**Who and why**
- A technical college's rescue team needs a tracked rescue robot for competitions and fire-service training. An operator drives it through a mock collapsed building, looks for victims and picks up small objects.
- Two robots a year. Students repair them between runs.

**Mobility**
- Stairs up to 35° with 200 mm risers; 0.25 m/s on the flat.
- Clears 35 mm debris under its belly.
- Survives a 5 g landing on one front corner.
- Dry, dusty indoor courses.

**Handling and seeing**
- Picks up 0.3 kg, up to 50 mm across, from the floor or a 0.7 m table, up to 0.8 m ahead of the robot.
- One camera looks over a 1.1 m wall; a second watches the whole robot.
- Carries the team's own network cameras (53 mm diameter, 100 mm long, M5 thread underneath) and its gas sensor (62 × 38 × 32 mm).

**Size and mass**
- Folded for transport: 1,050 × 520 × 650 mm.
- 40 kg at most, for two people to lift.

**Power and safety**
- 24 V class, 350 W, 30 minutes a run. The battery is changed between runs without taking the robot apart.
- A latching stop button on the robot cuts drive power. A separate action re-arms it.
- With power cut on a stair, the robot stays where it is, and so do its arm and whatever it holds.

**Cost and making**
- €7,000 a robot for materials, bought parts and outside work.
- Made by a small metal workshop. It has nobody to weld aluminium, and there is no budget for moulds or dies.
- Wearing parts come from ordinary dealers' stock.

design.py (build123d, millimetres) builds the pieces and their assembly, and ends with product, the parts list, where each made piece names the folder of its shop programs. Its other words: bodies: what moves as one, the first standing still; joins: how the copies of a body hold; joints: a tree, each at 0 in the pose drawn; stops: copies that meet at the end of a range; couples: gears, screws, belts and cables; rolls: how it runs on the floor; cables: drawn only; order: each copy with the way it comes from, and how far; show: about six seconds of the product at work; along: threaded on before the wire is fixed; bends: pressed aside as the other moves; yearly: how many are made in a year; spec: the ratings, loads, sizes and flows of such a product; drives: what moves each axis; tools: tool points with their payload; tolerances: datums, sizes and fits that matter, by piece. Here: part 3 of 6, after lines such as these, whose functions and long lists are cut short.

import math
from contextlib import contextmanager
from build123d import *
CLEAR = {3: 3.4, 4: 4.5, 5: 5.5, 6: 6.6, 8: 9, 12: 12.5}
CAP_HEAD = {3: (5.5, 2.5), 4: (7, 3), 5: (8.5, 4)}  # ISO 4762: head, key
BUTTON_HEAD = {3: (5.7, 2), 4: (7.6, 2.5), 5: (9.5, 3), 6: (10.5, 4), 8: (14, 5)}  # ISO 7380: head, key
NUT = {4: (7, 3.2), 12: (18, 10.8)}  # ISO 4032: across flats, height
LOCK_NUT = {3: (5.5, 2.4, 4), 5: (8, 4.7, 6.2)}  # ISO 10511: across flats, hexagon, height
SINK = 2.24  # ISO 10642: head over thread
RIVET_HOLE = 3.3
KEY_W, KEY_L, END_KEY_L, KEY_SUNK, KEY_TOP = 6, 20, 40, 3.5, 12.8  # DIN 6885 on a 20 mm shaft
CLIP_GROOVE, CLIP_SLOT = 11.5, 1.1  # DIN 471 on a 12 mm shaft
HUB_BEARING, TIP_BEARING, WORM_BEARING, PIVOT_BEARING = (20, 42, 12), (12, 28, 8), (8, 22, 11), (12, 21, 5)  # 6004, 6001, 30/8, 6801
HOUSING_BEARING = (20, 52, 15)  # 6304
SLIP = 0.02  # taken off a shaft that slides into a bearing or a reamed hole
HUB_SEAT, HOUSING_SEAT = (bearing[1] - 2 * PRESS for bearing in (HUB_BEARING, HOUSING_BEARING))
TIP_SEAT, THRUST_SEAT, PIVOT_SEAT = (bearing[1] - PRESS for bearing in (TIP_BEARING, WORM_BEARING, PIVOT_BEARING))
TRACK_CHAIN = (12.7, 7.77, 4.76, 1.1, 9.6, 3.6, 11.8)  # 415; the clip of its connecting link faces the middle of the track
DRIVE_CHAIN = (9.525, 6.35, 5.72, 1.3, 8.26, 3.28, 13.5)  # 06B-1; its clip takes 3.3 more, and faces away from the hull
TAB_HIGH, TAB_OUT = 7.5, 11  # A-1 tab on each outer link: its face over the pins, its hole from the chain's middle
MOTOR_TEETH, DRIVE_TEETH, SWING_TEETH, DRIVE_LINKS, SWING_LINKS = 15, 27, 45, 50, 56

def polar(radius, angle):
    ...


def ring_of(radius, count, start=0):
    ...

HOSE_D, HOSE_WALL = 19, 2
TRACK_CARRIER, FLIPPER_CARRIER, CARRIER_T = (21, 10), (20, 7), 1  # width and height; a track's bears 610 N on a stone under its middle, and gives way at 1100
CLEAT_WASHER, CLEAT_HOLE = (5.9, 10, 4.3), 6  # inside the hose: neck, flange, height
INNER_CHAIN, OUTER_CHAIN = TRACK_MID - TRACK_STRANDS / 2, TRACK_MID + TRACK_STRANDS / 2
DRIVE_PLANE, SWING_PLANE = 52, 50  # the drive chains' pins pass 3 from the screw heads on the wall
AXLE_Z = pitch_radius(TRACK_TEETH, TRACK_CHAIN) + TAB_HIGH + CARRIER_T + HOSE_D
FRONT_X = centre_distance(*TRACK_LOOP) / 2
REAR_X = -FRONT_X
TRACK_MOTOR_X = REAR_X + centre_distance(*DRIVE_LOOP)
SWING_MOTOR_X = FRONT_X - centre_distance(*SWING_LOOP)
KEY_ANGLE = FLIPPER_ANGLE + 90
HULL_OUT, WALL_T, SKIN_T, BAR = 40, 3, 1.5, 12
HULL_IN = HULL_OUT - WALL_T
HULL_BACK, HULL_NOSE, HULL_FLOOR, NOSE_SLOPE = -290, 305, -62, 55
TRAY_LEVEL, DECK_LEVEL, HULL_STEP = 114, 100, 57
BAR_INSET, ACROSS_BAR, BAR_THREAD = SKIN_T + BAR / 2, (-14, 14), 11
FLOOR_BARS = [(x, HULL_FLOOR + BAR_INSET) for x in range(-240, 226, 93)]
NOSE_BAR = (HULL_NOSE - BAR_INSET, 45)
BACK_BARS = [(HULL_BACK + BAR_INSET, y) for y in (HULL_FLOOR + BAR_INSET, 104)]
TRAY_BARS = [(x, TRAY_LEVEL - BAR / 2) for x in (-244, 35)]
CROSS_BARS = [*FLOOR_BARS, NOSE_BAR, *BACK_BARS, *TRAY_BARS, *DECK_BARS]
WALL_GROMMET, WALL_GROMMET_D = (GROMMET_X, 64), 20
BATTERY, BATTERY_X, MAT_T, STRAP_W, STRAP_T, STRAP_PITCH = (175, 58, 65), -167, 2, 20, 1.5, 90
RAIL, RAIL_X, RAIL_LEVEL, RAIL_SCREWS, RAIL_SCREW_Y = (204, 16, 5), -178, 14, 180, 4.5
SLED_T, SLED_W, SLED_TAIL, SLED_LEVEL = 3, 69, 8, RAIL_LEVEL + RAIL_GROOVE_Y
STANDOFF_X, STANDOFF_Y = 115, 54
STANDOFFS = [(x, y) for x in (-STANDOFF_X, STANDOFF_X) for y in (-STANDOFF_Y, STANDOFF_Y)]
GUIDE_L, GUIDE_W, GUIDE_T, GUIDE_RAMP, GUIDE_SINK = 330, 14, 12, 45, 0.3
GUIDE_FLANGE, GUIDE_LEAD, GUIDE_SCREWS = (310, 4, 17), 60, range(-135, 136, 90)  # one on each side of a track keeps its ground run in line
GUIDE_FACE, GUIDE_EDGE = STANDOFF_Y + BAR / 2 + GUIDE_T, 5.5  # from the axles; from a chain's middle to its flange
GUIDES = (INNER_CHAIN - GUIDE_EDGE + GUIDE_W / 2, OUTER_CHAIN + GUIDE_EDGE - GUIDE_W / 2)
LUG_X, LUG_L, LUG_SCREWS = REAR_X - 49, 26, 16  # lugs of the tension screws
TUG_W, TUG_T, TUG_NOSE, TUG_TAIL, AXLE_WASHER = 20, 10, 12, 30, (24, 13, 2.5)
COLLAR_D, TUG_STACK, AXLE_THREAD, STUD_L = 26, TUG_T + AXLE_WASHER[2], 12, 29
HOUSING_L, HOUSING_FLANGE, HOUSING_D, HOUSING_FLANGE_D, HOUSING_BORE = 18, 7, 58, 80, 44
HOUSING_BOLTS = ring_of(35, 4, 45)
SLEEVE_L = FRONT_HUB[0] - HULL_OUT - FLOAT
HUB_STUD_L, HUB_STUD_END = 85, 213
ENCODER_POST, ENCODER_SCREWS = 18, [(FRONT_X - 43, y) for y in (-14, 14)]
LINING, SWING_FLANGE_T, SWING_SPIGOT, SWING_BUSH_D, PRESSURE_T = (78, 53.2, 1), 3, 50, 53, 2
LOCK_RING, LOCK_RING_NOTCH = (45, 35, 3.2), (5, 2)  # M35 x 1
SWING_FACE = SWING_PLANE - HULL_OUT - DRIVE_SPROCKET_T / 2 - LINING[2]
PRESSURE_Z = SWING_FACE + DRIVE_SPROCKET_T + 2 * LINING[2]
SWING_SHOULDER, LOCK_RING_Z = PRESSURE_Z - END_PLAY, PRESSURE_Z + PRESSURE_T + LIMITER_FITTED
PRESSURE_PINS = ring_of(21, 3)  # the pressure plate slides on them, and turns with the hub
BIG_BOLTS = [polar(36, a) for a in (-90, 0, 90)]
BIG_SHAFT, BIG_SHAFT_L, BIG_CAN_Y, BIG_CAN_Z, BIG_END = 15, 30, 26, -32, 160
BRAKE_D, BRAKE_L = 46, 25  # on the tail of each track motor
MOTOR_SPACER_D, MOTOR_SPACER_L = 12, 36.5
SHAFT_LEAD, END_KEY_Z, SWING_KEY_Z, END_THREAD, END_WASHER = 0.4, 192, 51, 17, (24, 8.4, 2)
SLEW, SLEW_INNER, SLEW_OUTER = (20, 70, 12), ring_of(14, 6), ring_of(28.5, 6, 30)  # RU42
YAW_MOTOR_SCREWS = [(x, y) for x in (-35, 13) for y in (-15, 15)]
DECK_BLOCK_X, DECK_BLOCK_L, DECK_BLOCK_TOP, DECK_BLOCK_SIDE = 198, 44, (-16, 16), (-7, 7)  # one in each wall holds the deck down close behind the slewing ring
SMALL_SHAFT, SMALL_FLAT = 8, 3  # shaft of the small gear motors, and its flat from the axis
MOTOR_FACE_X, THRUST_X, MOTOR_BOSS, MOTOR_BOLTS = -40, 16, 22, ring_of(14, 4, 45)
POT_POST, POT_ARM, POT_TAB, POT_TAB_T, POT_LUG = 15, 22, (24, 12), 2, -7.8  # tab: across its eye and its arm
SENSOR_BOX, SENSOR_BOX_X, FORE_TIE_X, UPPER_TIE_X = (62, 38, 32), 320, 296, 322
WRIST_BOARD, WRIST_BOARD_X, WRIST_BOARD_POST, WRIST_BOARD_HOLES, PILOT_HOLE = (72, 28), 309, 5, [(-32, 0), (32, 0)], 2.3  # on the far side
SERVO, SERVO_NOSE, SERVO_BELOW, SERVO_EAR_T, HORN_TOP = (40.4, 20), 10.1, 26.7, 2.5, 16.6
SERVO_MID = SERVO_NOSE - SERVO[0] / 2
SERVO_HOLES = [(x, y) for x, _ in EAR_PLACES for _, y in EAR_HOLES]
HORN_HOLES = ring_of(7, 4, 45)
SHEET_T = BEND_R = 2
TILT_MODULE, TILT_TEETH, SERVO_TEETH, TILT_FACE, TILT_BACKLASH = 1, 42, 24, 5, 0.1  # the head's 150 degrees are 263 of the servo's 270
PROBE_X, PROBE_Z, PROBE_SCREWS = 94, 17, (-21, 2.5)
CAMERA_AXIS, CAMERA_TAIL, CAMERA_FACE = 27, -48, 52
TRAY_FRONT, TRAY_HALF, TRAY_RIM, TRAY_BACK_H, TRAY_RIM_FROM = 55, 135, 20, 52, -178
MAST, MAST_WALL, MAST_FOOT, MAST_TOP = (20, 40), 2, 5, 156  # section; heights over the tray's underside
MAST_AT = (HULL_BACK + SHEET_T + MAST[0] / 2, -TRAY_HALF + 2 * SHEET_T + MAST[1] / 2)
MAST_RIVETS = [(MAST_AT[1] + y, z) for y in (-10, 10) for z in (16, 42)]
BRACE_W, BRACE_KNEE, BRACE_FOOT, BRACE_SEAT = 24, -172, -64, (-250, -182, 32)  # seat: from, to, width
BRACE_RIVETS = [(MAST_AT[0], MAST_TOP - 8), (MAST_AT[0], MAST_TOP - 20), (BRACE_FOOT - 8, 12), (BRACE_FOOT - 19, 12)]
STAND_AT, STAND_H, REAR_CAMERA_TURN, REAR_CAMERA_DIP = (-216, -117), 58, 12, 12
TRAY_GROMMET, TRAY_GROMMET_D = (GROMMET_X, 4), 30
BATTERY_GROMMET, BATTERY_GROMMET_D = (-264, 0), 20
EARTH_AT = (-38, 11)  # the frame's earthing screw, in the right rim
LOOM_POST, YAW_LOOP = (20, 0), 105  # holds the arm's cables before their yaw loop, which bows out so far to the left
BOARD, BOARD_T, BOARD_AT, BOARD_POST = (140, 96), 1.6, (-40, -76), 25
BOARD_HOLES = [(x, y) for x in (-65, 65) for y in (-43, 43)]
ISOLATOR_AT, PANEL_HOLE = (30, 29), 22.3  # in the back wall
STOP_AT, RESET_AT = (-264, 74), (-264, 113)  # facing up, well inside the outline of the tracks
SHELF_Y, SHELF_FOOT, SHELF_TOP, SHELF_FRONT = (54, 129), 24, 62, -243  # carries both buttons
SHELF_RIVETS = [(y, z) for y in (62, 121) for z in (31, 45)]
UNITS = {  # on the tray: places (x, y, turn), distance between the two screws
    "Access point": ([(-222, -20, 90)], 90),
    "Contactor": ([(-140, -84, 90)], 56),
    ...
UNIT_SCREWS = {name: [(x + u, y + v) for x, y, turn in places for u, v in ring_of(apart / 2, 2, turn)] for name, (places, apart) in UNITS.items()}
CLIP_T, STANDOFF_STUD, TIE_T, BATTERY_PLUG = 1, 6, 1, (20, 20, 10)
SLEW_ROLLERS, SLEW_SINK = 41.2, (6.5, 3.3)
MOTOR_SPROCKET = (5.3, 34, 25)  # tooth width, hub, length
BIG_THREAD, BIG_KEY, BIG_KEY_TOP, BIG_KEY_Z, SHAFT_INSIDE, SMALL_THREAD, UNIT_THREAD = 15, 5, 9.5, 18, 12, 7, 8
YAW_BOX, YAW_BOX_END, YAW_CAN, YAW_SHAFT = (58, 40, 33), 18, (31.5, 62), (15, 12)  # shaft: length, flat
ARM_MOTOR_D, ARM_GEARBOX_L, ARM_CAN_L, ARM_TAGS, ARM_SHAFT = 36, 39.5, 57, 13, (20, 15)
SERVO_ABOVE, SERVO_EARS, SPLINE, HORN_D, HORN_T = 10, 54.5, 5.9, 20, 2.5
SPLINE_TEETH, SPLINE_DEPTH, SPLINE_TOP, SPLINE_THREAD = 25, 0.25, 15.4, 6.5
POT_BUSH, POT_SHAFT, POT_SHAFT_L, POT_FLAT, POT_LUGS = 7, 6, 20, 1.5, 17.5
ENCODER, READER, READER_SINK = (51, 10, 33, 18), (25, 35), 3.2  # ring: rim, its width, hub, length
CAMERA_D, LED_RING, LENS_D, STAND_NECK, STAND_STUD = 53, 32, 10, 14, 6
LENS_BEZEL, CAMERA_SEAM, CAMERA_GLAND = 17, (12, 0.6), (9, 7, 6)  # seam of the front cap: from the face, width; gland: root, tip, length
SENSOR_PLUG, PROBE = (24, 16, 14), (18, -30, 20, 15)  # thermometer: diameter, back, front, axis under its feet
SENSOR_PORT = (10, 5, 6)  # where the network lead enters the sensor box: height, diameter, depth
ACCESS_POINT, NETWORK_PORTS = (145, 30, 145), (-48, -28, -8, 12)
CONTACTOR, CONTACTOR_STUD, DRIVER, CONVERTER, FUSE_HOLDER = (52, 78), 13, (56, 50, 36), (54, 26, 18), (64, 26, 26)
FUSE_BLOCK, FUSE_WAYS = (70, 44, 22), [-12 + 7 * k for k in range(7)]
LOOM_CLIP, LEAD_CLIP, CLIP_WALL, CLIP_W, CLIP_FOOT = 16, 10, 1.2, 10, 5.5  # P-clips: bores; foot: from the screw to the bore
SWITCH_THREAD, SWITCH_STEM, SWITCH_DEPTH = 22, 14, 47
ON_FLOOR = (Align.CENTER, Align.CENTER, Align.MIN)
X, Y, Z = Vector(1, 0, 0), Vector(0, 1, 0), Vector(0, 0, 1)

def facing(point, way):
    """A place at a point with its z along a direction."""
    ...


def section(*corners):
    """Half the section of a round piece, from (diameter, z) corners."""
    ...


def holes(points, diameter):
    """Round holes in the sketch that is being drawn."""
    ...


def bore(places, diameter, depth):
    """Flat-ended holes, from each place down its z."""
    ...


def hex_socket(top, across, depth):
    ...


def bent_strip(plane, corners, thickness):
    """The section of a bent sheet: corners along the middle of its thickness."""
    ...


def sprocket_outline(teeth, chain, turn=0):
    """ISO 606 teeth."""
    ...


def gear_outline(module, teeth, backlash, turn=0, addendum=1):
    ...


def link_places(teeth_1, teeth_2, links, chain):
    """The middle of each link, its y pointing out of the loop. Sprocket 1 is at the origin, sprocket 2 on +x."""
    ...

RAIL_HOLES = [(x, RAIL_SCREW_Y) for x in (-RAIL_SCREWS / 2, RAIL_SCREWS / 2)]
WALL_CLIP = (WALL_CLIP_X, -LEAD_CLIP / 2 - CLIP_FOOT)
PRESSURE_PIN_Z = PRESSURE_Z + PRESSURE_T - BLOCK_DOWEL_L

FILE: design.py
# Tray and mast, z from the tray's underside


def make_tray():
    half, zone = SHEET_T / 2, SHEET_T + BEND_R
    back, front, side = HULL_BACK + half, TRAY_FRONT - half, TRAY_HALF - half
    with BuildPart() as tray:
        extrude(bent_strip(Plane.XZ, [(back, TRAY_BACK_H), (back, half), (front, half), (front, TRAY_RIM)], SHEET_T), TRAY_HALF - zone - SHEET_T, both=True)
        extrude(bent_strip(Plane.YZ.offset(TRAY_RIM_FROM), [(-side, TRAY_RIM), (-side, half), (side, half), (side, TRAY_RIM)], SHEET_T), TRAY_FRONT - zone - SHEET_T - TRAY_RIM_FROM, dir=X)
        with BuildSketch():
            with Locations(*[(x, y) for x, _ in TRAY_BARS for y in ACROSS_BAR], LOOM_POST, *(place for places in UNIT_SCREWS.values() for place in places)):
                Circle(CLEAR[4] / 2)
            with Locations(*[(BOARD_AT[0] + x, BOARD_AT[1] + y) for x, y in BOARD_HOLES]):
                Circle(CLEAR[3] / 2)
            with Locations(TRAY_GROMMET):
                Circle(TRAY_GROMMET_D / 2)
            with Locations(BATTERY_GROMMET):
                Circle(BATTERY_GROMMET_D / 2)
        extrude(amount=SHEET_T, mode=Mode.SUBTRACT)
        bore([facing((HULL_BACK, *ISOLATOR_AT), -X)], PANEL_HOLE, SHEET_T)
        bore([facing((HULL_BACK, y, z), -X) for y, z in MAST_RIVETS + SHELF_RIVETS], RIVET_HOLE, SHEET_T)
        bore([facing((EARTH_AT[0], -TRAY_HALF, EARTH_AT[1]), -Y)], CLEAR[4], SHEET_T)
        bore([facing((x, -TRAY_HALF, z), -Y) for x, z in BRACE_RIVETS[2:]], RIVET_HOLE, SHEET_T)
    return tray.part


def make_switch_shelf():
    back, top = HULL_BACK + 1.5 * SHEET_T, SHELF_TOP - SHEET_T / 2
    with BuildPart() as shelf:
        extrude(bent_strip(Plane.XZ.offset(-SHELF_Y[0]), [(back, SHELF_FOOT), (back, top), (SHELF_FRONT, top)], SHEET_T), SHELF_Y[1] - SHELF_Y[0], dir=Y)
        bore([facing((x, y, SHELF_TOP), Z) for x, y in (STOP_AT, RESET_AT)], PANEL_HOLE, SHEET_T)
        bore([facing((HULL_BACK + SHEET_T, y, z), -X) for y, z in SHELF_RIVETS], RIVET_HOLE, SHEET_T)
    return shelf.part


MAST_HOLES = [((-MAST[0] / 2, y - MAST_AT[1], z), -X) for y, z in MAST_RIVETS] + [((0, -MAST[1] / 2, z), -Y) for _, z in BRACE_RIVETS[:2]]


def make_mast():
    with BuildPart() as mast:
        with BuildSketch(Plane.XY.offset(MAST_FOOT)):
            Rectangle(*MAST)
            Rectangle(*(side - 2 * MAST_WALL for side in MAST), mode=Mode.SUBTRACT)
        extrude(amount=MAST_TOP - MAST_FOOT)
        bore([facing(*hole) for hole in MAST_HOLES], RIVET_HOLE, MAST_WALL)
    return mast.part


BRACE_Y, BRACE_TOP = SHEET_T - TRAY_HALF, MAST_TOP + SHEET_T + BEND_R


def make_mast_brace():
    (seat_from, seat_to, seat_w), back, under = BRACE_SEAT, HULL_BACK + SHEET_T, MAST_TOP - BRACE_W - 2
    lean = BRACE_W * 1.3  # width of the strut along x
    with BuildPart() as brace:
        with BuildSketch(Plane.XZ.offset(-BRACE_Y)):
            Polygon((back, MAST_TOP - SHEET_T), (back, under), (BRACE_KNEE - lean / 3, under), (BRACE_FOOT - lean, BEND_R + 3), (BRACE_FOOT + 5, BEND_R + 3), (BRACE_KNEE, MAST_TOP - SHEET_T), align=None)
            holes(BRACE_RIVETS, RIVET_HOLE)
        extrude(amount=SHEET_T, dir=Y)
        side, top = BRACE_Y + SHEET_T / 2, BRACE_TOP - SHEET_T / 2
        extrude(bent_strip(Plane.YZ.offset(seat_from), [(side, under), (side, top), (BRACE_Y + seat_w, top)], SHEET_T), seat_to - seat_from, dir=X)
        bore([facing((*STAND_AT, BRACE_TOP), Z)], CLEAR[5], SHEET_T)
    return brace.part


def bare_board(size, screws):
    with BuildPart() as board:
        with BuildSketch():
            Rectangle(*size)
            holes(screws, 3.2)
        extrude(amount=BOARD_T)
    return board.part


def make_control_board():
    return bare_board(BOARD, BOARD_HOLES)


def make_wrist_board():
    return bare_board(WRIST_BOARD, WRIST_BOARD_HOLES)


# Bought: fasteners and bearings


def shank(thread, length):
    lead = 0.12 * thread
    return (thread, lead - length), (thread - 2 * lead, -length), (0, -length)


def make_cap_screw(thread, length):
    head, key = CAP_HEAD[thread]
    with BuildPart() as screw:
        revolve(section((0, thread), (0.9 * head, thread), (head, 0.9 * thread), (head, 0), (thread, 0), *shank(thread, length)), Axis.Z)
        hex_socket(thread, key, 0.55 * thread)
    return screw.part


def make_button_screw(thread, length):
    (head, key), high = BUTTON_HEAD[thread], 0.55 * thread
    with BuildPart() as screw:
        with BuildSketch(Plane.XZ):
            with BuildLine():
                Polyline((head / 2, 0.15 * high), (head / 2, 0), (thread / 2, 0), *((d / 2, z) for d, z in shank(thread, length)), (0, high), (0.62 * key, high))
                RadiusArc((0.62 * key, high), (head / 2, 0.15 * high), 0.6 * head)
            make_face()
        revolve(axis=Axis.Z)
        hex_socket(high, key, 0.65 * high)
    return screw.part


def make_countersunk_screw(thread, length):
    with BuildPart() as screw:
        revolve(section((0, 0), (SINK * thread, 0), (thread, (1 - SINK) * thread / 2), *shank(thread, length)), Axis.Z)
        hex_socket(0, BUTTON_HEAD[thread][1], 0.45 * thread)
    return screw.part


def make_set_screw(thread, length):
    with BuildPart() as screw:
        revolve(section((0, 0), (thread, 0), *shank(thread, length)), Axis.Z)
        hex_socket(0, thread / 2, 0.45 * thread)
    return screw.part


def make_thumb_screw():
    with BuildPart() as screw:
        revolve(section((0, 9.5), (15.2, 9.5), (16, 9.1), (16, 6.4), (15.2, 6), (8, 6), (8, 0), (4, 0), *shank(4, 10)), Axis.Z)
    return screw.part


def make_tapping_screw():
    with BuildPart() as screw:
        revolve(section((0, 2.4), (3.6, 2.4), (5.5, 1.4), (5.5, 0), (2.9, 0), (2.9, -10.7), (0.6, -13), (0, -13)), Axis.Z)
        with Locations((0, 0, 2.4)):
            with PolarLocations(0, 2, 0, 180):
                Box(3, 0.7, 3, mode=Mode.SUBTRACT)
    return screw.part


def make_hub_stud():
    with BuildPart() as stud:
        revolve(section((0, 0), (5, 0), *shank(5, HUB_STUD_L)), Axis.Z)
    return stud.part


def hexagon(across, high, bore_d):
    with BuildPart() as prism:
        with BuildSketch():
            RegularPolygon(across / 2, 6, major_radius=False)
            Circle(bore_d / 2, mode=Mode.SUBTRACT)
        extrude(amount=high)
        revolve(section((0, 0), (across, 0), (1.2 * across, 0.07 * across), (1.2 * across, high - 0.07 * across), (across, high), (0, high)), Axis.Z, mode=Mode.INTERSECT)
    return prism.part


def make_lock_nut(thread):
    across, body, high = LOCK_NUT[thread]
    with BuildPart() as nut:
        add(hexagon(across, body, thread))
        revolve(section((thread, body), (0.95 * across, body), (0.8 * across, high), (thread, high)), Axis.Z)
    return nut.part


def make_nut(thread):
    return hexagon(*NUT[thread], thread)


def make_ring(outside, inside, length):
    """Washers and threaded spacers."""
    with BuildPart() as ring:
        Cylinder(outside / 2, length, align=ON_FLOOR)
        Hole(inside / 2)
    return ring.part


def make_disc_spring(size, fitted):
    """As fitted; it stands on its outer edge."""
    outside, inside, thick = size
    with BuildPart() as disc:
        revolve(section((outside, 0), (outside, thick), (inside, fitted), (inside, fitted - thick)), Axis.Z)
    return disc.part


def make_lock_ring():
    wide, deep = LOCK_RING_NOTCH
    with BuildPart() as ring:
        add(make_ring(*LOCK_RING))
        with PolarLocations(LOCK_RING[0] / 2, 4):
            Box(2 * deep, wide, LOCK_RING[2], align=ON_FLOOR, mode=Mode.SUBTRACT)  # for a hook spanner
    return ring.part


def make_male_standoff():
    with BuildPart() as standoff:
        add(hexagon(5.5, POT_POST, 3))
        revolve(section((0, POT_POST - STANDOFF_STUD - 1), (3, POT_POST - STANDOFF_STUD - 1), *shank(3, STANDOFF_STUD)), Axis.Z)
    return standoff.part


def make_blind_rivet(grip, length):
    """As set, through so much grip."""
    with BuildPart() as rivet:
        revolve(section((0, 1.3), (4, 1.1), (6.6, 0.4), (6.6, 0), (3.2, 0), (3.2, -grip), (4.6, -grip - 0.4), (4.6, -grip - 1.4), (3.2, 0.5 - length), (0, 0.5 - length)), Axis.Z)
    return rivet.part


def make_dowel(diameter, length):
    with BuildPart() as dowel:
        Cylinder(diameter / 2, length, align=ON_FLOOR)
        chamfer(dowel.edges().filter_by(GeomType.CIRCLE), diameter / 10)
    return dowel.part


def make_key(wide, length=KEY_L):
    with BuildPart() as key:
        with BuildSketch():
            SlotOverall(length, wide)
        extrude(amount=wide)
    return key.part


def make_circlip():
    inner, lug, back, gap = CLIP_GROOVE / 2, 3.3, 1.8, 3.3
    with BuildPart() as clip:
        with BuildSketch():
            with Locations((0, 0.2 * back)):
                Circle(inner + 0.8 * back)
            Rectangle(3 * gap, inner + lug, align=(Align.CENTER, Align.MAX))
            Circle(inner + lug, mode=Mode.INTERSECT)
            Circle(inner, mode=Mode.SUBTRACT)
            Rectangle(gap, 2 * inner, align=(Align.CENTER, Align.MAX), mode=Mode.SUBTRACT)
            holes([(x, -inner - 0.8) for x in (-gap, gap)], 1.7)
        extrude(amount=CLIP_T)
    return clip.part


def ring_split(bearing):
    return bearing[0] + 0.32 * (bearing[1] - bearing[0])


def make_inner_ring(bearing):
    return make_ring(ring_split(bearing), bearing[0], bearing[2])


def make_outer_ring(bearing, flange=None):
    _, outside, wide = bearing
    with BuildPart() as ring:
        Cylinder(outside / 2, wide, align=ON_FLOOR)
        chamfer(ring.edges().filter_by(GeomType.CIRCLE), 0.3)
        if flange:
            with Locations((0, 0, wide - flange[1])):
                Cylinder(flange[0] / 2, flange[1], align=ON_FLOOR)
        Hole(ring_split(bearing) / 2 + 0.25)
    return ring.part


def slew_track(gap):
    """The row of crossed rollers, from one face to the other."""
    middle, high = SLEW[2] / 2, 3.4
    return (SLEW_ROLLERS + gap, 0), (SLEW_ROLLERS + gap, middle - high), (SLEW_ROLLERS + gap + 2 * high, middle), (SLEW_ROLLERS + gap, middle + high), (SLEW_ROLLERS + gap, SLEW[2])


def make_slewing_outer_ring():
    with BuildPart() as ring:
        revolve(section(*slew_track(0.5), (SLEW[1], SLEW[2]), (SLEW[1], 0)), Axis.Z)
        with Locations(*[(x, y, SLEW[2]) for x, y in SLEW_OUTER]):
            CounterBoreHole(CLEAR[3] / 2, SLEW_SINK[0] / 2, SLEW_SINK[1])
    return ring.part


def make_slewing_inner_ring():
    with BuildPart() as ring:
        revolve(section(*slew_track(0), (SLEW[0], SLEW[2]), (SLEW[0], 0)), Axis.Z)
        with Locations(*SLEW_INNER):
            Hole(3 / 2)
    return ring.part


def make_grommet(hole, inside, outside, panel):
    lip = 2
    with BuildPart() as grommet:
        with Locations((0, 0, lip / 2), (0, 0, -panel - lip / 2)):
            Cylinder(outside / 2, lip)
        fillet(grommet.edges(), 0.4 * lip)
        with Locations((0, 0, -panel / 2)):
            Cylinder(hole / 2, panel)
        Hole(inside / 2, 2 * lip + panel)
    return grommet.part

def make_cable_clip(inside):
    """Its foot lies on z = 0, and the cables run along x."""
    reach = inside / 2 + CLIP_FOOT
    with BuildPart() as clip:
        with BuildSketch(Plane.YZ):
            with Locations((-CLIP_W / 2, 0)):
                Rectangle(reach + CLIP_W / 2, SHEET_T, align=(Align.MIN, Align.MIN))
            with Locations((reach, inside / 2 + CLIP_WALL)):
                Circle(inside / 2 + CLIP_WALL)
                Circle(inside / 2, mode=Mode.SUBTRACT)
        extrude(amount=CLIP_W / 2, both=True)
        Hole(4.2 / 2)
    return clip.part


def band(corners, thick, wide):
    """A strap drawn tight round the corners."""
    with BuildPart() as strap:
        with BuildSketch() as outline:
            Polygon(*corners, align=None)
            offset(amount=thick)
            Polygon(*corners, align=None, mode=Mode.SUBTRACT)
        extrude(outline.sketch, wide / 2, both=True)
    return strap.part


def make_battery_strap():
    half, top = BATTERY[1] / 2, SLED_T + MAT_T + BATTERY[2]
    return band([(-half, 0), (half, 0), (half, top), (-half, top)], STRAP_T, STRAP_W)


def make_cable_tie(corners, wide, tail):
    """Its head stands on the last corner, the tail rising from it along y."""
    x, y = corners[-1]
    with BuildPart() as tie:
        add(band(corners, TIE_T, wide))
        with Locations((x, y + TIE_T / 2)):
            Box(wide + 1.5, wide, wide + 2, align=(Align.CENTER, Align.MIN, Align.CENTER))
            Box(TIE_T, tail, wide / 2, align=(Align.CENTER, Align.MIN, Align.CENTER))
    return tie.part


# Bought: chains, motors and servos


def make_chain(loop, tabs=False):
    """A closed loop; with tabs, each outer link carries one toward +z."""
    pitch, roller, gap, plate, high, pin, over_pins = loop[3]
    with BuildPart() as inner:
        with BuildSketch(Plane.XY.offset(gap / 2), Plane.XY.offset(-gap / 2 - plate)):
            SlotCenterToCenter(pitch, high)
        extrude(amount=plate)
        with GridLocations(pitch, 0, 2, 1):
            Cylinder(roller / 2, gap)
            Cylinder(pin / 2, over_pins)
    with BuildPart() as outer:
        with BuildSketch(Plane.XY.offset(gap / 2 + plate), Plane.XY.offset(-gap / 2 - 2 * plate)):
            SlotCenterToCenter(pitch, high - 1)
        extrude(amount=plate)
        if tabs:
            root, wide = gap / 2 + plate, 0.75 * pitch
            with Locations((0, TAB_HIGH, root)):
                Box(wide, TAB_HIGH, plate, align=(Align.CENTER, Align.MAX, Align.MIN))
                Box(wide, plate, TAB_OUT + 4 - root, align=(Align.CENTER, Align.MAX, Align.MIN))
            bore([facing((0, TAB_HIGH, TAB_OUT), Y)], RIVET_HOLE, plate)
    links = link_places(*loop)
    with BuildPart() as chain:
        add([solid.moved(place) for link, places in ((inner, links[1::2]), (outer, links[::2])) for place in places for solid in link.part.solids()])
    return chain.part


def make_motor_sprocket():
    thick, hub, length = MOTOR_SPROCKET
    with BuildPart() as sprocket:
        extrude(sprocket_outline(MOTOR_TEETH, DRIVE_CHAIN), thick / 2, both=True)
        with Locations((0, 0, -thick / 2)):
            Cylinder(hub / 2, length, align=ON_FLOOR)
            Box(BIG_KEY_TOP + 0.3, BIG_KEY, length, align=(Align.MIN, Align.CENTER, Align.MIN), mode=Mode.SUBTRACT)
        Hole(BIG_SHAFT / 2, length)
        bore([facing(way * hub / 2 + Z * length / 2, way) for way in (X, Y)], 5, hub / 2)
    return sprocket.part


def make_big_motor():
    """Its mounting face lies on z = 0."""
    along_can = Plane((0, BIG_CAN_Y, BIG_CAN_Z), z_dir=X)
    with BuildPart() as motor:
        revolve(section((0, 0), (86, 0), (86, -18), (76, -20), (76, -44), (66, -50), (0, -50)), Axis.Z)
        with Locations(along_can):
            add(revolve(section((0, -34), (30, -34), (30, 34), (60, 42), (60, BIG_END - 18), (50, BIG_END - 14), (50, BIG_END), (0, BIG_END)), Axis.Z, mode=Mode.PRIVATE))
        bore([facing((x, y, 0), Z) for x, y in BIG_BOLTS], 6, BIG_THREAD)
        Hole(BIG_SHAFT / 2 + 0.05, SHAFT_INSIDE)
    return motor.part


def make_track_brake():
    """Springs shut it whenever its coil is dead: 0.5 N m on the armature, which is 39 N m at the track."""
    with BuildPart() as brake:
        with Locations(Plane((BIG_END, BIG_CAN_Y, BIG_CAN_Z), z_dir=X)):
            Cylinder(BRAKE_D / 2, BRAKE_L, align=ON_FLOOR)
        chamfer(brake.edges().group_by(Axis.X)[-1], 1)
    return brake.part


def make_big_motor_shaft():
    with BuildPart() as shaft:
        revolve(section((0, BIG_SHAFT_L), (BIG_SHAFT - 1, BIG_SHAFT_L), (BIG_SHAFT, BIG_SHAFT_L - 0.5), (BIG_SHAFT, -SHAFT_INSIDE), (0, -SHAFT_INSIDE)), Axis.Z)
        with BuildSketch(Plane((BIG_KEY_TOP - BIG_KEY, 0, BIG_KEY_Z), x_dir=Z, z_dir=X)):
            SlotOverall(KEY_L, BIG_KEY)
        extrude(amount=BIG_KEY, mode=Mode.SUBTRACT)
    return shaft.part


def make_small_shaft(length, flat):
    """The flat faces +x."""
    with BuildPart() as shaft:
        revolve(section((0, length), (SMALL_SHAFT - 0.8, length), (SMALL_SHAFT, length - 0.4), (SMALL_SHAFT, -SHAFT_INSIDE), (0, -SHAFT_INSIDE)), Axis.Z)
        with Locations((SMALL_FLAT, 0, length - flat)):
            Box(SMALL_SHAFT, SMALL_SHAFT, flat, align=(Align.MIN, Align.CENTER, Align.MIN), mode=Mode.SUBTRACT)
    return shaft.part


def make_yaw_motor():
    (length, wide, high), end, (can, can_l) = YAW_BOX, YAW_BOX_END, YAW_CAN
    with BuildPart() as motor:
        with Locations((end - length / 2, 0, -high / 2)):
            Box(length, wide, high)
        fillet(motor.edges().filter_by(Axis.Z), 3)
        with Locations(facing((end - length, 0, -high / 2), -X)):
            Cylinder(can / 2, can_l, align=ON_FLOOR)
        Cylinder(6.5, 1, align=ON_FLOOR)
        Hole(SMALL_SHAFT / 2 + 0.05, SHAFT_INSIDE)
        bore([facing((x, y, 0), Z) for x, y in YAW_MOTOR_SCREWS], 4, SMALL_THREAD)
    return motor.part


def make_arm_gearbox():
    with BuildPart() as gearbox:
        revolve(section((0, 2.5), (MOTOR_BOSS, 2.5), (MOTOR_BOSS, 0), (ARM_MOTOR_D - 0.8, 0), (ARM_MOTOR_D, -0.4), (ARM_MOTOR_D, -ARM_GEARBOX_L), (0, -ARM_GEARBOX_L)), Axis.Z)
        Hole(SMALL_SHAFT / 2 + 0.05, SHAFT_INSIDE)
        bore([facing((x, y, 0), Z) for x, y in MOTOR_BOLTS], 3, SMALL_THREAD)
    return gearbox.part


def make_arm_motor():
    can, end = ARM_MOTOR_D - 0.2, -ARM_GEARBOX_L - ARM_CAN_L
    with BuildPart() as motor:
        revolve(section((0, -ARM_GEARBOX_L), (can, -ARM_GEARBOX_L), (can, end + 1), (can - 2, end), (13, end), (13, end - 4), (0, end - 4)), Axis.Z)
        with Locations(*[(x, 0, end - 3) for x in (-ARM_TAGS, ARM_TAGS)]):
            Box(0.5, 2.8, 6)
    return motor.part


def make_servo():
    with BuildPart() as case:
        with Locations((SERVO_MID, 0, -SERVO_BELOW)):
            Box(*SERVO, SERVO_BELOW + SERVO_ABOVE, align=ON_FLOOR)
        fillet(case.edges().filter_by(Axis.Z), 1)
        with BuildSketch():
            with Locations((SERVO_MID, 0)):
                RectangleRounded(SERVO_EARS, SERVO[1], 1.6)
            holes(SERVO_HOLES, 4.4)
        extrude(amount=SERVO_EAR_T)
        with Locations((0, 0, SERVO_ABOVE)):
            Cylinder(6.5, 1.6, align=ON_FLOOR)
        bore([facing((0, 0, HORN_TOP), Z)], SPLINE + 0.1, HORN_TOP - SERVO_ABOVE + 2)
    return case.part


def make_servo_horn():
    """The output spline with its aluminium disc."""
    low = SERVO_ABOVE - 2
    with BuildPart() as horn:
        revolve(section((0, low), (SPLINE, low), (SPLINE, SERVO_ABOVE + 2), (9, SERVO_ABOVE + 2), (9, HORN_TOP - HORN_T), (HORN_D, HORN_TOP - HORN_T), (HORN_D, HORN_TOP), (0, HORN_TOP)), Axis.Z)
        bore([facing((x, y, HORN_TOP), Z) for x, y in HORN_HOLES], 3, HORN_T)
    return horn.part


def spline_outline():
    with BuildSketch() as outline:
        Polygon(*(polar(SPLINE / 2 - SPLINE_DEPTH * (k % 2), 180 * k / SPLINE_TEETH) for k in range(2 * SPLINE_TEETH)), align=None)
    return outline.sketch


def make_servo_spline():
    low = SERVO_ABOVE - 2
    with BuildPart() as shaft:
        extrude(Pos(0, 0, low) * spline_outline(), SPLINE_TOP - low)
        bore([facing((0, 0, SPLINE_TOP), Z)], 3, SPLINE_THREAD)
    return shaft.part


def make_servo_pinion():
    """A gap faces +x."""
    low = SERVO_ABOVE + 2
    with BuildPart() as pinion:
        extrude(Pos(0, 0, low) * gear_outline(TILT_MODULE, SERVO_TEETH, TILT_BACKLASH, 180 / SERVO_TEETH), HORN_TOP - low)
        extrude(Pos(0, 0, low) * spline_outline(), SPLINE_TOP - low, mode=Mode.SUBTRACT)
        bore([facing((0, 0, HORN_TOP), Z)], CLEAR[3], HORN_TOP - SPLINE_TOP)
    return pinion.part


# Bought: sensors and electrics


def make_potentiometer():
    with BuildPart() as body:
        revolve(section((0, -8.5), (15, -8.5), (16.5, -7.7), (16.5, 0), (POT_BUSH, 0), (POT_BUSH, POT_BUSH), (POT_SHAFT + 0.1, POT_BUSH), (POT_SHAFT + 0.1, -1.5), (0, -1.5)), Axis.Z)
        with Locations((0, 0, -3)):
            Box(14, POT_LUGS, 1.4, align=(Align.CENTER, Align.MIN, Align.CENTER))
        with Locations((POT_LUG, 0, 0.5)):
            Box(0.9, 2.4, 2)
    return body.part


def make_potentiometer_shaft():
    with BuildPart() as shaft:
        revolve(section((0, -1.4), (POT_SHAFT, -1.4), (POT_SHAFT, POT_SHAFT_L - 0.5), (POT_SHAFT - 1, POT_SHAFT_L), (0, POT_SHAFT_L)), Axis.Z)
        with Locations((0, POT_FLAT, POT_SHAFT_L / 2)):
            Box(POT_SHAFT, POT_SHAFT, POT_SHAFT_L, align=(Align.CENTER, Align.MIN, Align.MIN), mode=Mode.SUBTRACT)
    return shaft.part


def make_potentiometer_nut():
    return hexagon(10, 2, POT_BUSH)


def make_encoder_ring():
    rim, wide, hub, tall = ENCODER
    with BuildPart() as ring:
        revolve(section((HUB_BEARING[0], 0), (rim, 0), (rim, wide), (hub, wide), (hub, tall), (HUB_BEARING[0], tall)), Axis.Z)
        bore([facing(way * hub / 2 + Z * (wide + tall) / 2, way) for way in (X, Y)], 4, hub / 2)
    return ring.part


def make_encoder_reader():
    rim, wide = ENCODER[:2]
    with BuildPart() as reader:
        with Locations((rim / 2 + 0.5, 0, 0)):
            Box(*READER, wide, align=(Align.MIN, Align.CENTER, Align.MIN))
        fillet(reader.edges().filter_by(Axis.Z), 1.5)
        with Locations(*[(FRONT_X - x, y, wide) for x, y in ENCODER_SCREWS]):
            CounterBoreHole(CLEAR[3] / 2, 2.9, READER_SINK)
    return reader.part


def rounded_box(length, wide, high, radius):
    with BuildPart() as box:
        Box(length, wide, high, align=ON_FLOOR)
        fillet(box.edges(), radius)
    return box.part


def make_battery():
    return rounded_box(*BATTERY, 3)


def make_battery_plug():
    with BuildPart() as plug:
        with Locations((-BATTERY[0] / 2, 0, BATTERY[2] / 2)):
            Box(*BATTERY_PLUG, align=(Align.MAX, Align.CENTER, Align.CENTER))
    return plug.part


CAMERA_LINE = Plane((0, 0, CAMERA_AXIS), z_dir=X)


def make_camera_housing():
    """It stands on z = 0 and looks along x."""
    rim, face = CAMERA_D / 2, CAMERA_FACE - 2
    with BuildPart() as housing:
        with BuildSketch(Plane.XZ.shift_origin((0, 0, CAMERA_AXIS))):
            with BuildLine():
                Spline((CAMERA_TAIL, 8), (CAMERA_TAIL + 6, 13), (CAMERA_TAIL + 30, 20.5), (CAMERA_TAIL + 55, 25), (CAMERA_FACE - 22, rim), (CAMERA_FACE - 7, rim - 2), (CAMERA_FACE, rim - 6))
                Polyline((CAMERA_FACE, rim - 6), (CAMERA_FACE, LED_RING / 2), (face - 2, LED_RING / 2), (face - 2, 0), (CAMERA_TAIL, 0), (CAMERA_TAIL, 8))
            make_face()
        revolve(axis=Axis((0, 0, CAMERA_AXIS), X))
        with Locations(CAMERA_LINE.offset(face - 2)):
            add(make_ring(LENS_BEZEL, LENS_D, 5))
        with Locations(CAMERA_LINE.offset(CAMERA_FACE - CAMERA_SEAM[0])):
            add(make_ring(CAMERA_D + 1, CAMERA_D - 3.5, CAMERA_SEAM[1]), mode=Mode.SUBTRACT)
        Cylinder(9, CAMERA_AXIS / 2, align=ON_FLOOR)
        bore([facing((0, 0, 0), -Z)], 5, UNIT_THREAD)
    return housing.part


def make_camera_lamp():
    with BuildPart() as lamp:
        with Locations(CAMERA_LINE.offset(CAMERA_FACE - 4)):
            add(make_ring(LED_RING, LENS_BEZEL, 2))
            with PolarLocations((LED_RING + LENS_BEZEL) / 4, 12):
                Cylinder(2, 3.8, align=ON_FLOOR)
    return lamp.part


def make_camera_lens():
    with BuildPart() as lens:
        with Locations(CAMERA_LINE.offset(CAMERA_FACE - 4)):
            add(revolve(section((0, 0), (LENS_D, 0), (LENS_D, 4.5), (LENS_D - 2, 4.5), (LENS_D - 5, 3), (0, 3.6)), Axis.Z, mode=Mode.PRIVATE))
    return lens.part


def make_camera_gland():
    with BuildPart() as gland:
        with Locations(facing((CAMERA_TAIL, 0, CAMERA_AXIS), -X)):
            Cone(CAMERA_GLAND[0] / 2, CAMERA_GLAND[1] / 2, CAMERA_GLAND[2], align=ON_FLOOR)
    return gland.part


STAND_TOP = Pos(0, 0, STAND_H - STAND_NECK) * Rot(0, REAR_CAMERA_DIP, 0) * Pos(0, 0, STAND_NECK)


def make_camera_stand():
    ball = STAND_H - STAND_NECK
    with BuildPart() as stand:
        revolve(section((0, 0), (24, 0), (24, 3), (11, 8), (11, ball - 14), (17, ball - 11), (17, ball + 2), (0, ball + 2)), Axis.Z)
        with Locations(facing((0, 0, ball - 5), -Y)):
            add(revolve(section((0, 0), (4, 0), (4, 11), (11, 11), (11, 16), (0, 16)), Axis.Z, mode=Mode.PRIVATE))  # its clamping knob
        with Locations(STAND_TOP):
            add(revolve(section((0, -STAND_NECK), (8, -STAND_NECK), (8, -4), (18, -4), (18, 0), (5, 0), (5, STAND_STUD), (0, STAND_STUD)), Axis.Z, mode=Mode.PRIVATE))
        bore([facing((0, 0, 0), -Z)], 5, UNIT_THREAD)
    return stand.part


def make_sensor_box():
    with BuildPart() as box:
        add(rounded_box(*SENSOR_BOX, 2))
        with Locations((6, 0, SENSOR_BOX[2])):
            with GridLocations(5, 0, 6, 1):
                Box(2, SENSOR_BOX[1] - 16, 2, mode=Mode.SUBTRACT)  # air slots
        bore([facing((-SENSOR_BOX[0] / 2, 0, SENSOR_PORT[0]), -X)], *SENSOR_PORT[1:])
    return box.part


def make_sensor_plug():
    with BuildPart() as plug:
        with Locations((-SENSOR_BOX[0] / 2, 0, SENSOR_PORT[0])):
            Box(*SENSOR_PLUG, align=(Align.MAX, Align.CENTER, Align.CENTER))
            bore([facing((0, 0, 0), X)], SENSOR_PORT[1], SENSOR_PLUG[0])  # takes the network lead
    return plug.part


def make_thermometer():
    """It hangs under z = 0 and looks along x."""
    d, back, front, drop = PROBE
    with BuildPart() as probe:
        with Locations(facing((0, 0, -drop), X)):
            add(revolve(section((0, back), (d, back), (d, front), (d - 3, front), (d - 3, front - 8), (0, front - 8)), Axis.Z, mode=Mode.PRIVATE))
        with Locations(*[(x, 0, -drop / 2) for x in PROBE_SCREWS]):
            Cylinder(3.5, drop)
        bore([facing((x, 0, 0), Z) for x in PROBE_SCREWS], 3, SMALL_THREAD)
    return probe.part


def foot_threads(unit):
    # Each unit on the tray stands on two M4 threads in its underside, for its own feet or bracket
    bore([facing((x, y, 0), -Z) for x, y in ring_of(UNITS[unit][1] / 2, 2)], 4, UNIT_THREAD)


def make_access_point():
    length, wide, high = ACCESS_POINT
    with BuildPart() as case:
        Box(length, wide, high, align=ON_FLOOR)
        fillet(case.edges().filter_by(Axis.Y).group_by(Axis.Z)[-1], 8)
        with Locations(*[(x, 0, high) for x in NETWORK_PORTS]):
            Box(12, 9, 8, mode=Mode.SUBTRACT)
        with Locations((0, wide / 2, high / 2)):
            with GridLocations(8, 0, 12, 1):
                Box(3, 2, high / 2, mode=Mode.SUBTRACT)  # vents
        foot_threads("Access point")
    return case.part


def make_contactor():
    d, high = CONTACTOR
    with BuildPart() as contactor:
        with BuildSketch():
            SlotCenterToCenter(UNITS["Contactor"][1], 16)
        extrude(amount=UNIT_THREAD + 2)
        Cylinder(d / 2, high - 12, align=ON_FLOOR)
        with Locations((0, 0, high - 12)):
            Box(3, d - 6, 12, align=ON_FLOOR)  # the wall between its two studs
            with GridLocations(2 * CONTACTOR_STUD, 0, 2, 1):
                Cylinder(6, 7, align=ON_FLOOR)
        foot_threads("Contactor")
    return contactor.part


def make_motor_driver():
    length, wide, high = DRIVER
    with BuildPart() as driver:
        Box(length, wide, high / 3, align=ON_FLOOR)
        with Locations((0, -6, 0)):
            with GridLocations(6, 0, 9, 1):
                Box(2, wide - 16, high, align=ON_FLOOR)  # cooling fins
        with Locations((0, wide / 2 - 5, 0)):
            Box(length - 16, 10, 2 * high / 3, align=ON_FLOOR)  # terminals
        foot_threads("Motor driver")
    return driver.part


def make_converter():
    with BuildPart() as converter:
        Box(*CONVERTER, align=ON_FLOOR)
        with Locations((0, 0, CONVERTER[2])):
            with GridLocations(0, 5, 1, 5):
                Box(CONVERTER[0], 2.5, 6, mode=Mode.SUBTRACT)
        foot_threads("Converter")
    return converter.part


def make_fuse_holder():
    with BuildPart() as holder:
        Box(*FUSE_HOLDER, align=ON_FLOOR)
        chamfer(holder.edges().group_by(Axis.Z)[-1], 3)
        foot_threads("Fuse holder")
    return holder.part


def make_fuse_block():
    length, wide, high = FUSE_BLOCK
    with BuildPart() as block:
        Box(length, wide, high, align=ON_FLOOR)
        fillet(block.edges().filter_by(Axis.Z), 4)
        with Locations(*[(x, 0, high) for x in FUSE_WAYS]):
            Box(4, 16, 7, align=ON_FLOOR)  # blade fuses
        foot_threads("Fuse block")
    return block.part


def switch_stem():
    """Collar and threaded body of a 22 mm panel switch; the panel's face is z = 0."""
    revolve(section((0, -SWITCH_STEM), (SWITCH_THREAD, -SWITCH_STEM), (SWITCH_THREAD, 0), (29.5, 0), (29.5, 9), (26, 11), (0, 11)), Axis.Z)


def make_stop_button():
    with BuildPart() as button:
        switch_stem()
        revolve(section((0, 11), (20, 11), (20, 20), (40, 22), (40, 32), (32, 38), (0, 39)), Axis.Z)
    return button.part


def make_reset_button():
    with BuildPart() as button:
        switch_stem()
        revolve(section((0, 11), (21, 11), (21, 12), (19, 13), (0, 13)), Axis.Z)
    return button.part


def make_isolator_knob():
    with BuildPart() as knob:
        switch_stem()
        with BuildSketch(Plane.XY.offset(11)):
            SlotOverall(36, 9)
        extrude(amount=16)
    return knob.part


def make_switch_block():
    """The fixing ring with the contacts behind it."""
    with BuildPart() as block:
        with Locations((0, 0, -SWITCH_DEPTH)):
            Cylinder(14.5, SWITCH_DEPTH - SHEET_T, align=ON_FLOOR)
            Box(24, 24, SWITCH_DEPTH - SWITCH_STEM - 4, align=ON_FLOOR)
        Hole(SWITCH_THREAD / 2, SWITCH_STEM + 1)
    return block.part


# Where each copy stands, what it moves with, and when it goes in

PLACES, BODIES, JOINS, COUPLES, ORDER, SCREWS = {}, {"hull": []}, [], [], [], {}
BENCH = [ORDER]
FLIP, ABOUT_FACE = Rot(180, 0, 0), Rot(0, 180, 0)


def numbers(vector):
    return [round(v, 4) for v in vector]


def point(place, *xyz):
    return numbers((place * Pos(*xyz)).position)


def heading(place, way):
    return numbers((place * Pos(way)).position - place.position)


def spots(frame, points, z, turn=Location()):
    return [frame * Pos(x, y, z) * turn for x, y in points]


def enter(piece, body, *places):
    known = PLACES.setdefault(piece, [])
    names = [f"{piece}-{len(known) + k + 1}" for k in range(len(places))]
    known += places
    BODIES.setdefault(body, []).extend(names)
    return names


def step(names, way, travel):
    BENCH[-1].append({"put": names, "from": numbers(way), "travel": travel})


def put(piece, body, *places, way=Z, travel=40):
    """Copies that each come in along a direction of their own; gives the last one's name."""
    names, batches = enter(piece, body, *places), {}
    for name, place in zip(names, places):
        batches.setdefault(tuple(heading(place, way)), []).append(name)
    for direction, batch in batches.items():
        step(batch, direction, travel)
    return names[-1]


def lead_in(piece, body, *places, path):
    """Copies that each come in by several straight moves, given from the place outward."""
    names, batches = enter(piece, body, *places), {}
    for name, place in zip(names, places):
        batches.setdefault(tuple(tuple(heading(place, move)) for move in path), []).append(name)
    BENCH[-1].extend({"put": batch, "path": [list(move) for move in moves]} for moves, batch in batches.items())


def put_unit(place, *parts, way=Z, travel=40):
    """The parts of one bought unit, as (piece, body)."""
    names = [name for piece, body in parts for name in enter(piece, body, place)]
    step(names, heading(place, way), travel)
    return names


def wind(piece, body, *places, how="wound"):
    # A chain is laid round its sprockets and closed by a connecting link; it is drawn endless
    names = enter(piece, body, *places)
    BENCH[-1].append({"put": names, "in_place": how})
    return names


@contextmanager
def group(name, way, travel):
    """What is built aside, and then put in as one."""
    BENCH.append([])
    yield
    ORDER.append({"group": name, "steps": BENCH.pop()})
    step([f"@{name}"], way, travel)


def screw(kind, thread, length, body, *places):
    """Screws and plain nuts go in with medium threadlocker."""
    piece = f"{kind} screw M{thread}x{length}"
    SCREWS[piece] = kind, thread, length
    return put(piece, body, *places, travel=length + 2)


def set_screw(thread, length, body, frame, way, tip, z):
    """It bears on a shaft, its tip so far from the frame's z axis."""
    screw("Set", thread, length, body, frame * facing(way * (tip + length) + Z * z, way))


def bearing(name, place, inner_body, outer_body, seat, way=Z):
    inner, outer = put_unit(place, (f"{name} inner ring", inner_body), (f"{name} outer ring", outer_body), way=way, travel=30)
    JOINS.append([outer, seat, "press"])
    return inner


def dowels(piece, body, seat, *places, way=Z):
    """Pressed into their seat."""
    for place in places:
        JOINS.append([put(piece, body, place, way=way, travel=20), seat, "press"])


def chain_drive(follows, drive, between, chain):
    COUPLES.append({"follows": follows, "drive": drive, "between": between, "belt": chain})


RIGHT, LEFT = Pos(0, 0, AXLE_Z) * Rot(90, 0, 0), Pos(0, 0, AXLE_Z) * Rot(-90, 0, 0)
SIDES = {"right": (RIGHT, 1), "left": (LEFT, -1)}  # each side's frame, and which way is up in it
HALF_TURN = Rot(0, 0, 180)
TRACK_MOTORS = {side: frame * Pos(TRACK_MOTOR_X, 0, HULL_OUT + MOTOR_SPACER_L) * FLIP for side, (frame, _) in SIDES.items()}
SWING_MOTOR = LEFT * Pos(SWING_MOTOR_X, 0, HULL_IN) * HALF_TURN
ENCODER_AT = RIGHT * Pos(FRONT_X, 0, HULL_IN - ENCODER_POST) * Rot(0, 180, 0)
SHAFT_AT = Location(Plane((FRONT_X, 0, AXLE_Z), x_dir=Y, z_dir=X.rotate(Axis.Y, -KEY_ANGLE)))
MOTOR_SPROCKETS = {}


def fit_motor_sprocket(body, motor, place):
    put("Motor key", body, motor * Location(Plane((BIG_KEY_TOP - BIG_KEY, 0, BIG_KEY_Z), x_dir=Z, z_dir=X)), travel=10)
    MOTOR_SPROCKETS[body] = enter("Motor sprocket", body, place)[0]
    step([MOTOR_SPROCKETS[body]], heading(motor, Z), 40)
    set_screw(5, 6, body, place, X, BIG_KEY_TOP, MOTOR_SPROCKET[2] / 2)
    set_screw(5, 8, body, place, Y, BIG_SHAFT / 2, MOTOR_SPROCKET[2] / 2)


def fit_tension_screw(frame, z, thickness):
    """Inside a plate: the screw draws the rear axle back. The key reaches it through the battery door, or between two cleats.
    With the belly pan off, an open spanner reaches the inner nut and an angled key the motor's screws."""
    put("Axle tug", "hull", frame * Pos(REAR_X, 0, z) * FLIP)
    put("Tension lug", "hull", frame * Pos(LUG_X, 0, z) * FLIP)
    screw("Button", 4, 12, "hull", *spots(frame, [(LUG_X, y) for y in (-LUG_SCREWS / 2, LUG_SCREWS / 2)], z + thickness))
    screw("Button", 5, 35, "hull", frame * facing((LUG_X - BAR / 2, 0, z - TUG_T / 2), -X))


def fit_guide_flange(side, z, way):
    """On the hull's side of a chain (way -1) or on the outside (1)."""
    _, up = SIDES[side]
    flange = Pos(0, -up * (z + way * GUIDE_EDGE), AXLE_Z - GUIDE_FACE) * FLIP * Rot(0, 0, 90 - 90 * up * way)
    put("Guide flange", "hull", flange, way=Y if way > 0 else Z)
    screw("Button", 4, 12, "hull", *(flange * facing((x, GUIDE_FLANGE[1], -GUIDE_T / 2), Y) for x in GUIDE_SCREWS))


def build_wall(side):
    frame, up = SIDES[side]
    rear, front, upright = frame * Pos(REAR_X, 0), frame * Pos(FRONT_X, 0), frame * Rot(0, 0, 90 - 90 * up)
    put("Hull wall", "hull", RIGHT * Pos(0, 0, HULL_IN if up > 0 else -HULL_OUT))
    put("Wall grommet", "hull", frame * Pos(WALL_GROMMET[0], up * WALL_GROMMET[1], HULL_OUT))
    clip = upright * Pos(up * WALL_CLIP[0], WALL_CLIP[1], HULL_OUT)
    put("Lead clip", "hull", clip)
    screw("Button", 4, 10, "hull", clip * Pos(0, 0, SHEET_T))
    put("Nut M4", "hull", clip * Pos(0, 0, -WALL_T) * FLIP, travel=10)
    rail = upright * Pos(up * RAIL_X, RAIL_LEVEL, HULL_IN) * ABOUT_FACE
    put("Battery rail", "hull", rail)
    screw("Button", 4, 8, "hull", *spots(rail, RAIL_HOLES, -WALL_T, FLIP))
    block = frame * Pos(DECK_BLOCK_X, up * (DECK_LEVEL - BAR / 2), HULL_IN - BAR / 2)
    put("Deck block", "hull", block, way=-Z)
    screw("Button", 4, 12, "hull", *spots(block, [(x, 0) for x in DECK_BLOCK_SIDE], BAR / 2 + WALL_T))
    housing = put("Bearing housing", "hull", front * Pos(0, 0, HULL_OUT - HOUSING_L), way=-Z)
    screw("Button", 5, 10, "hull", *spots(front, HOUSING_BOLTS, HULL_OUT))
    bearing("Housing bearing", front * Pos(0, 0, HULL_OUT - HOUSING_BEARING[2]), "flippers", "hull", housing)
    put("Standoff", "hull", *spots(frame, STANDOFFS, HULL_OUT))
    screw("Button", 5, 12, "hull", *spots(frame, STANDOFFS, HULL_IN, FLIP))
    for piece, turn in (("Chain guide", FLIP), ("Top guide", Location())):
        guides = [Pos(0, -up * y, AXLE_Z) * turn * Pos(0, 0, GUIDE_FACE) for y in GUIDES]
        put(piece, "hull", *guides)
        screw("Countersunk", 4, 20, "hull", *(guide * Pos(x, 0, -GUIDE_SINK) for guide in guides for x in (-STANDOFF_X, STANDOFF_X)))
    fit_guide_flange(side, INNER_CHAIN, -1)
    put("Stub axle", "hull", rear * Pos(0, 0, HULL_OUT))
    fit_tension_screw(frame, HULL_IN, WALL_T)
    put("Washer M12", "hull", rear * Pos(0, 0, HULL_IN - TUG_T) * FLIP)
    put("Nut M12", "hull", rear * Pos(0, 0, HULL_IN - TUG_STACK) * FLIP)


def fit_track_motor(side):
    frame, _ = SIDES[side]
    bolts, shaft = [(TRACK_MOTOR_X + x, y) for x, y in BIG_BOLTS], f"{side} motor shaft"
    put("Motor spacer", "hull", *spots(frame, bolts, HULL_OUT))
    with group(f"{side} track motor", heading(frame, Z), 150):
        put_unit(TRACK_MOTORS[side], ("Track motor", "hull"), ("Track brake", "hull"), ("Track motor shaft", shaft))
        fit_motor_sprocket(shaft, TRACK_MOTORS[side], frame * Pos(TRACK_MOTOR_X, 0, DRIVE_PLANE))
    screw("Button", 6, 50, "hull", *spots(frame, bolts, HULL_IN, FLIP))


def build_hull():
    build_wall("right")
    put("Reader post", "hull", *spots(RIGHT, ENCODER_SCREWS, HULL_IN, FLIP))
    screw("Button", 3, 8, "hull", *spots(RIGHT, ENCODER_SCREWS, HULL_OUT))
    put("Encoder reader", "hull", ENCODER_AT)
    screw("Cap", 3, 14, "hull", *spots(RIGHT, ENCODER_SCREWS, HULL_IN - ENCODER_POST - ENCODER[1] + READER_SINK, FLIP))
    put("Cross member", "hull", *(RIGHT * Pos(*bar, -HULL_IN) * Rot(0, 0, 90 * (bar in [NOSE_BAR, *BACK_BARS])) for bar in CROSS_BARS), way=-Z)
    screw("Button", 5, 12, "hull", *spots(RIGHT, CROSS_BARS, HULL_OUT))
    fit_track_motor("right")
    put("Flipper shaft", "flippers", SHAFT_AT, way=X, travel=300)
    put("Encoder ring", "flippers", ENCODER_AT, travel=260)
    for way in (X, Y):
        set_screw(4, 6, "flippers", ENCODER_AT, way, (HUB_BEARING[0] - SLIP) / 2, (ENCODER[1] + ENCODER[3]) / 2)
    with group("left wall", Y, 240):
        build_wall("left")
        put_unit(SWING_MOTOR, ("Flipper motor", "hull"), ("Flipper motor shaft", "flipper motor shaft"), way=-Z, travel=60)
        screw("Button", 6, 16, "hull", *spots(SWING_MOTOR, BIG_BOLTS, WALL_T))
        fit_motor_sprocket("flipper motor shaft", SWING_MOTOR, SWING_MOTOR * Pos(0, 0, SWING_PLANE - HULL_IN))
        fit_track_motor("left")
    screw("Button", 5, 12, "hull", *spots(RIGHT, CROSS_BARS, -HULL_OUT, FLIP))
    put("Belly pan", "hull", RIGHT, way=(X - Y).normalized())
    screw("Button", 4, 10, "hull", *(RIGHT * facing((x, HULL_FLOOR, z), -Y) for x, _ in FLOOR_BARS for z in ACROSS_BAR), *(RIGHT * facing((HULL_NOSE, NOSE_BAR[1], z), X) for z in ACROSS_BAR))


def shaft_key(x, turn=Location()):
    return SHAFT_AT * turn * Pos(x, 0, HUB_BEARING[0] / 2 - KEY_SUNK)


def build_swing_drive():
    hub = LEFT * Pos(FRONT_X, 0, HULL_OUT) * Rot(0, 0, -KEY_ANGLE)
    collar = RIGHT * Pos(FRONT_X, 0, HULL_OUT)
    put("Shaft collar", "flippers", collar, travel=200)
    set_screw(5, 6, "flippers", collar, X, (HUB_BEARING[0] - SLIP) / 2, SLEEVE_L / 2)
    put("Shaft key", "flippers", shaft_key(SWING_KEY_Z), shaft_key(SWING_KEY_Z, FLIP), travel=10)
    with group("swing sprocket", Y, 200):  # the lock ring is set on the bench against a torque wrench, with threadlocker
        dowels("Block dowel", "flippers", put("Swing hub", "flippers", hub), *spots(hub, PRESSURE_PINS, PRESSURE_PIN_Z))
        put("Swing bush", "flippers", hub * Pos(0, 0, SWING_FACE))
        put("Lining", "flippers", hub * Pos(0, 0, SWING_FACE))
        sprocket = put("Swing sprocket", "flippers", hub * Pos(0, 0, SWING_PLANE - HULL_OUT))
        put("Lining", "flippers", hub * Pos(0, 0, PRESSURE_Z - LINING[2]))
        put("Pressure plate", "flippers", hub * Pos(0, 0, PRESSURE_Z))
        put("Limiter spring", "flippers", hub * Pos(0, 0, PRESSURE_Z + PRESSURE_T))
        put("Lock ring", "flippers", hub * Pos(0, 0, LOCK_RING_Z))
    chain, = wind("Swing chain", "hull", LEFT * Pos(FRONT_X, 0, SWING_PLANE) * HALF_TURN)
    chain_drive("flipper motor", "flippers", [MOTOR_SPROCKETS["flipper motor shaft"], sprocket], chain)


def fit_hub(piece, body, axle, frame, ends, outer_seat):
    hub = put(f"{piece} hub", body, frame * Pos(0, 0, ends[0]))
    bearing("Hub bearing", frame * Pos(0, 0, ends[0]), axle, body, hub, -Z)
    put(f"{piece} distance tube", axle, frame * Pos(0, 0, ends[0] + HUB_BEARING[2]), travel=140)
    bearing("Hub bearing", frame * Pos(0, 0, ends[1] - outer_seat), axle, body, hub)
    return put("Track sprocket", body, frame * Pos(0, 0, INNER_CHAIN), way=-Z)


def build_track(body, middle, loop, strands, pieces, rivets, width):
    """Two chains with their tabs outward, and a carrier and a length of hose across each pair of tabs.
    They are riveted on the bench with a long 10 mm nosepiece, while the loop holds nothing but its sprockets."""
    chain, carrier_piece, cleat_piece = pieces
    tabs = [middle * link * Pos(0, TAB_HIGH) for link in link_places(*loop)[::2]]
    chains = wind(chain, body, middle * FLIP * Pos(0, 0, strands / 2), middle * Pos(0, 0, strands / 2))
    put(carrier_piece, body, *tabs, way=Y, travel=10)
    put(cleat_piece, body, *(tab * Pos(0, CARRIER_T + HOSE_D / 2) for tab in tabs), way=Y, travel=10)
    for z in rivets:
        washers = [tab * Location(Plane((0, CARRIER_T, z), x_dir=Z * z, z_dir=Y)) for tab in tabs]
        lead_in("Cleat washer", body, *washers, path=(Z * CLEAT_WASHER[2], X * (width / 2 - abs(z) + CLEAT_WASHER[1])))
    put("Cleat rivet", body, *(tab * facing((0, -TRACK_CHAIN[3], z), -Y) for tab in tabs for z in rivets), travel=10)
    return chains
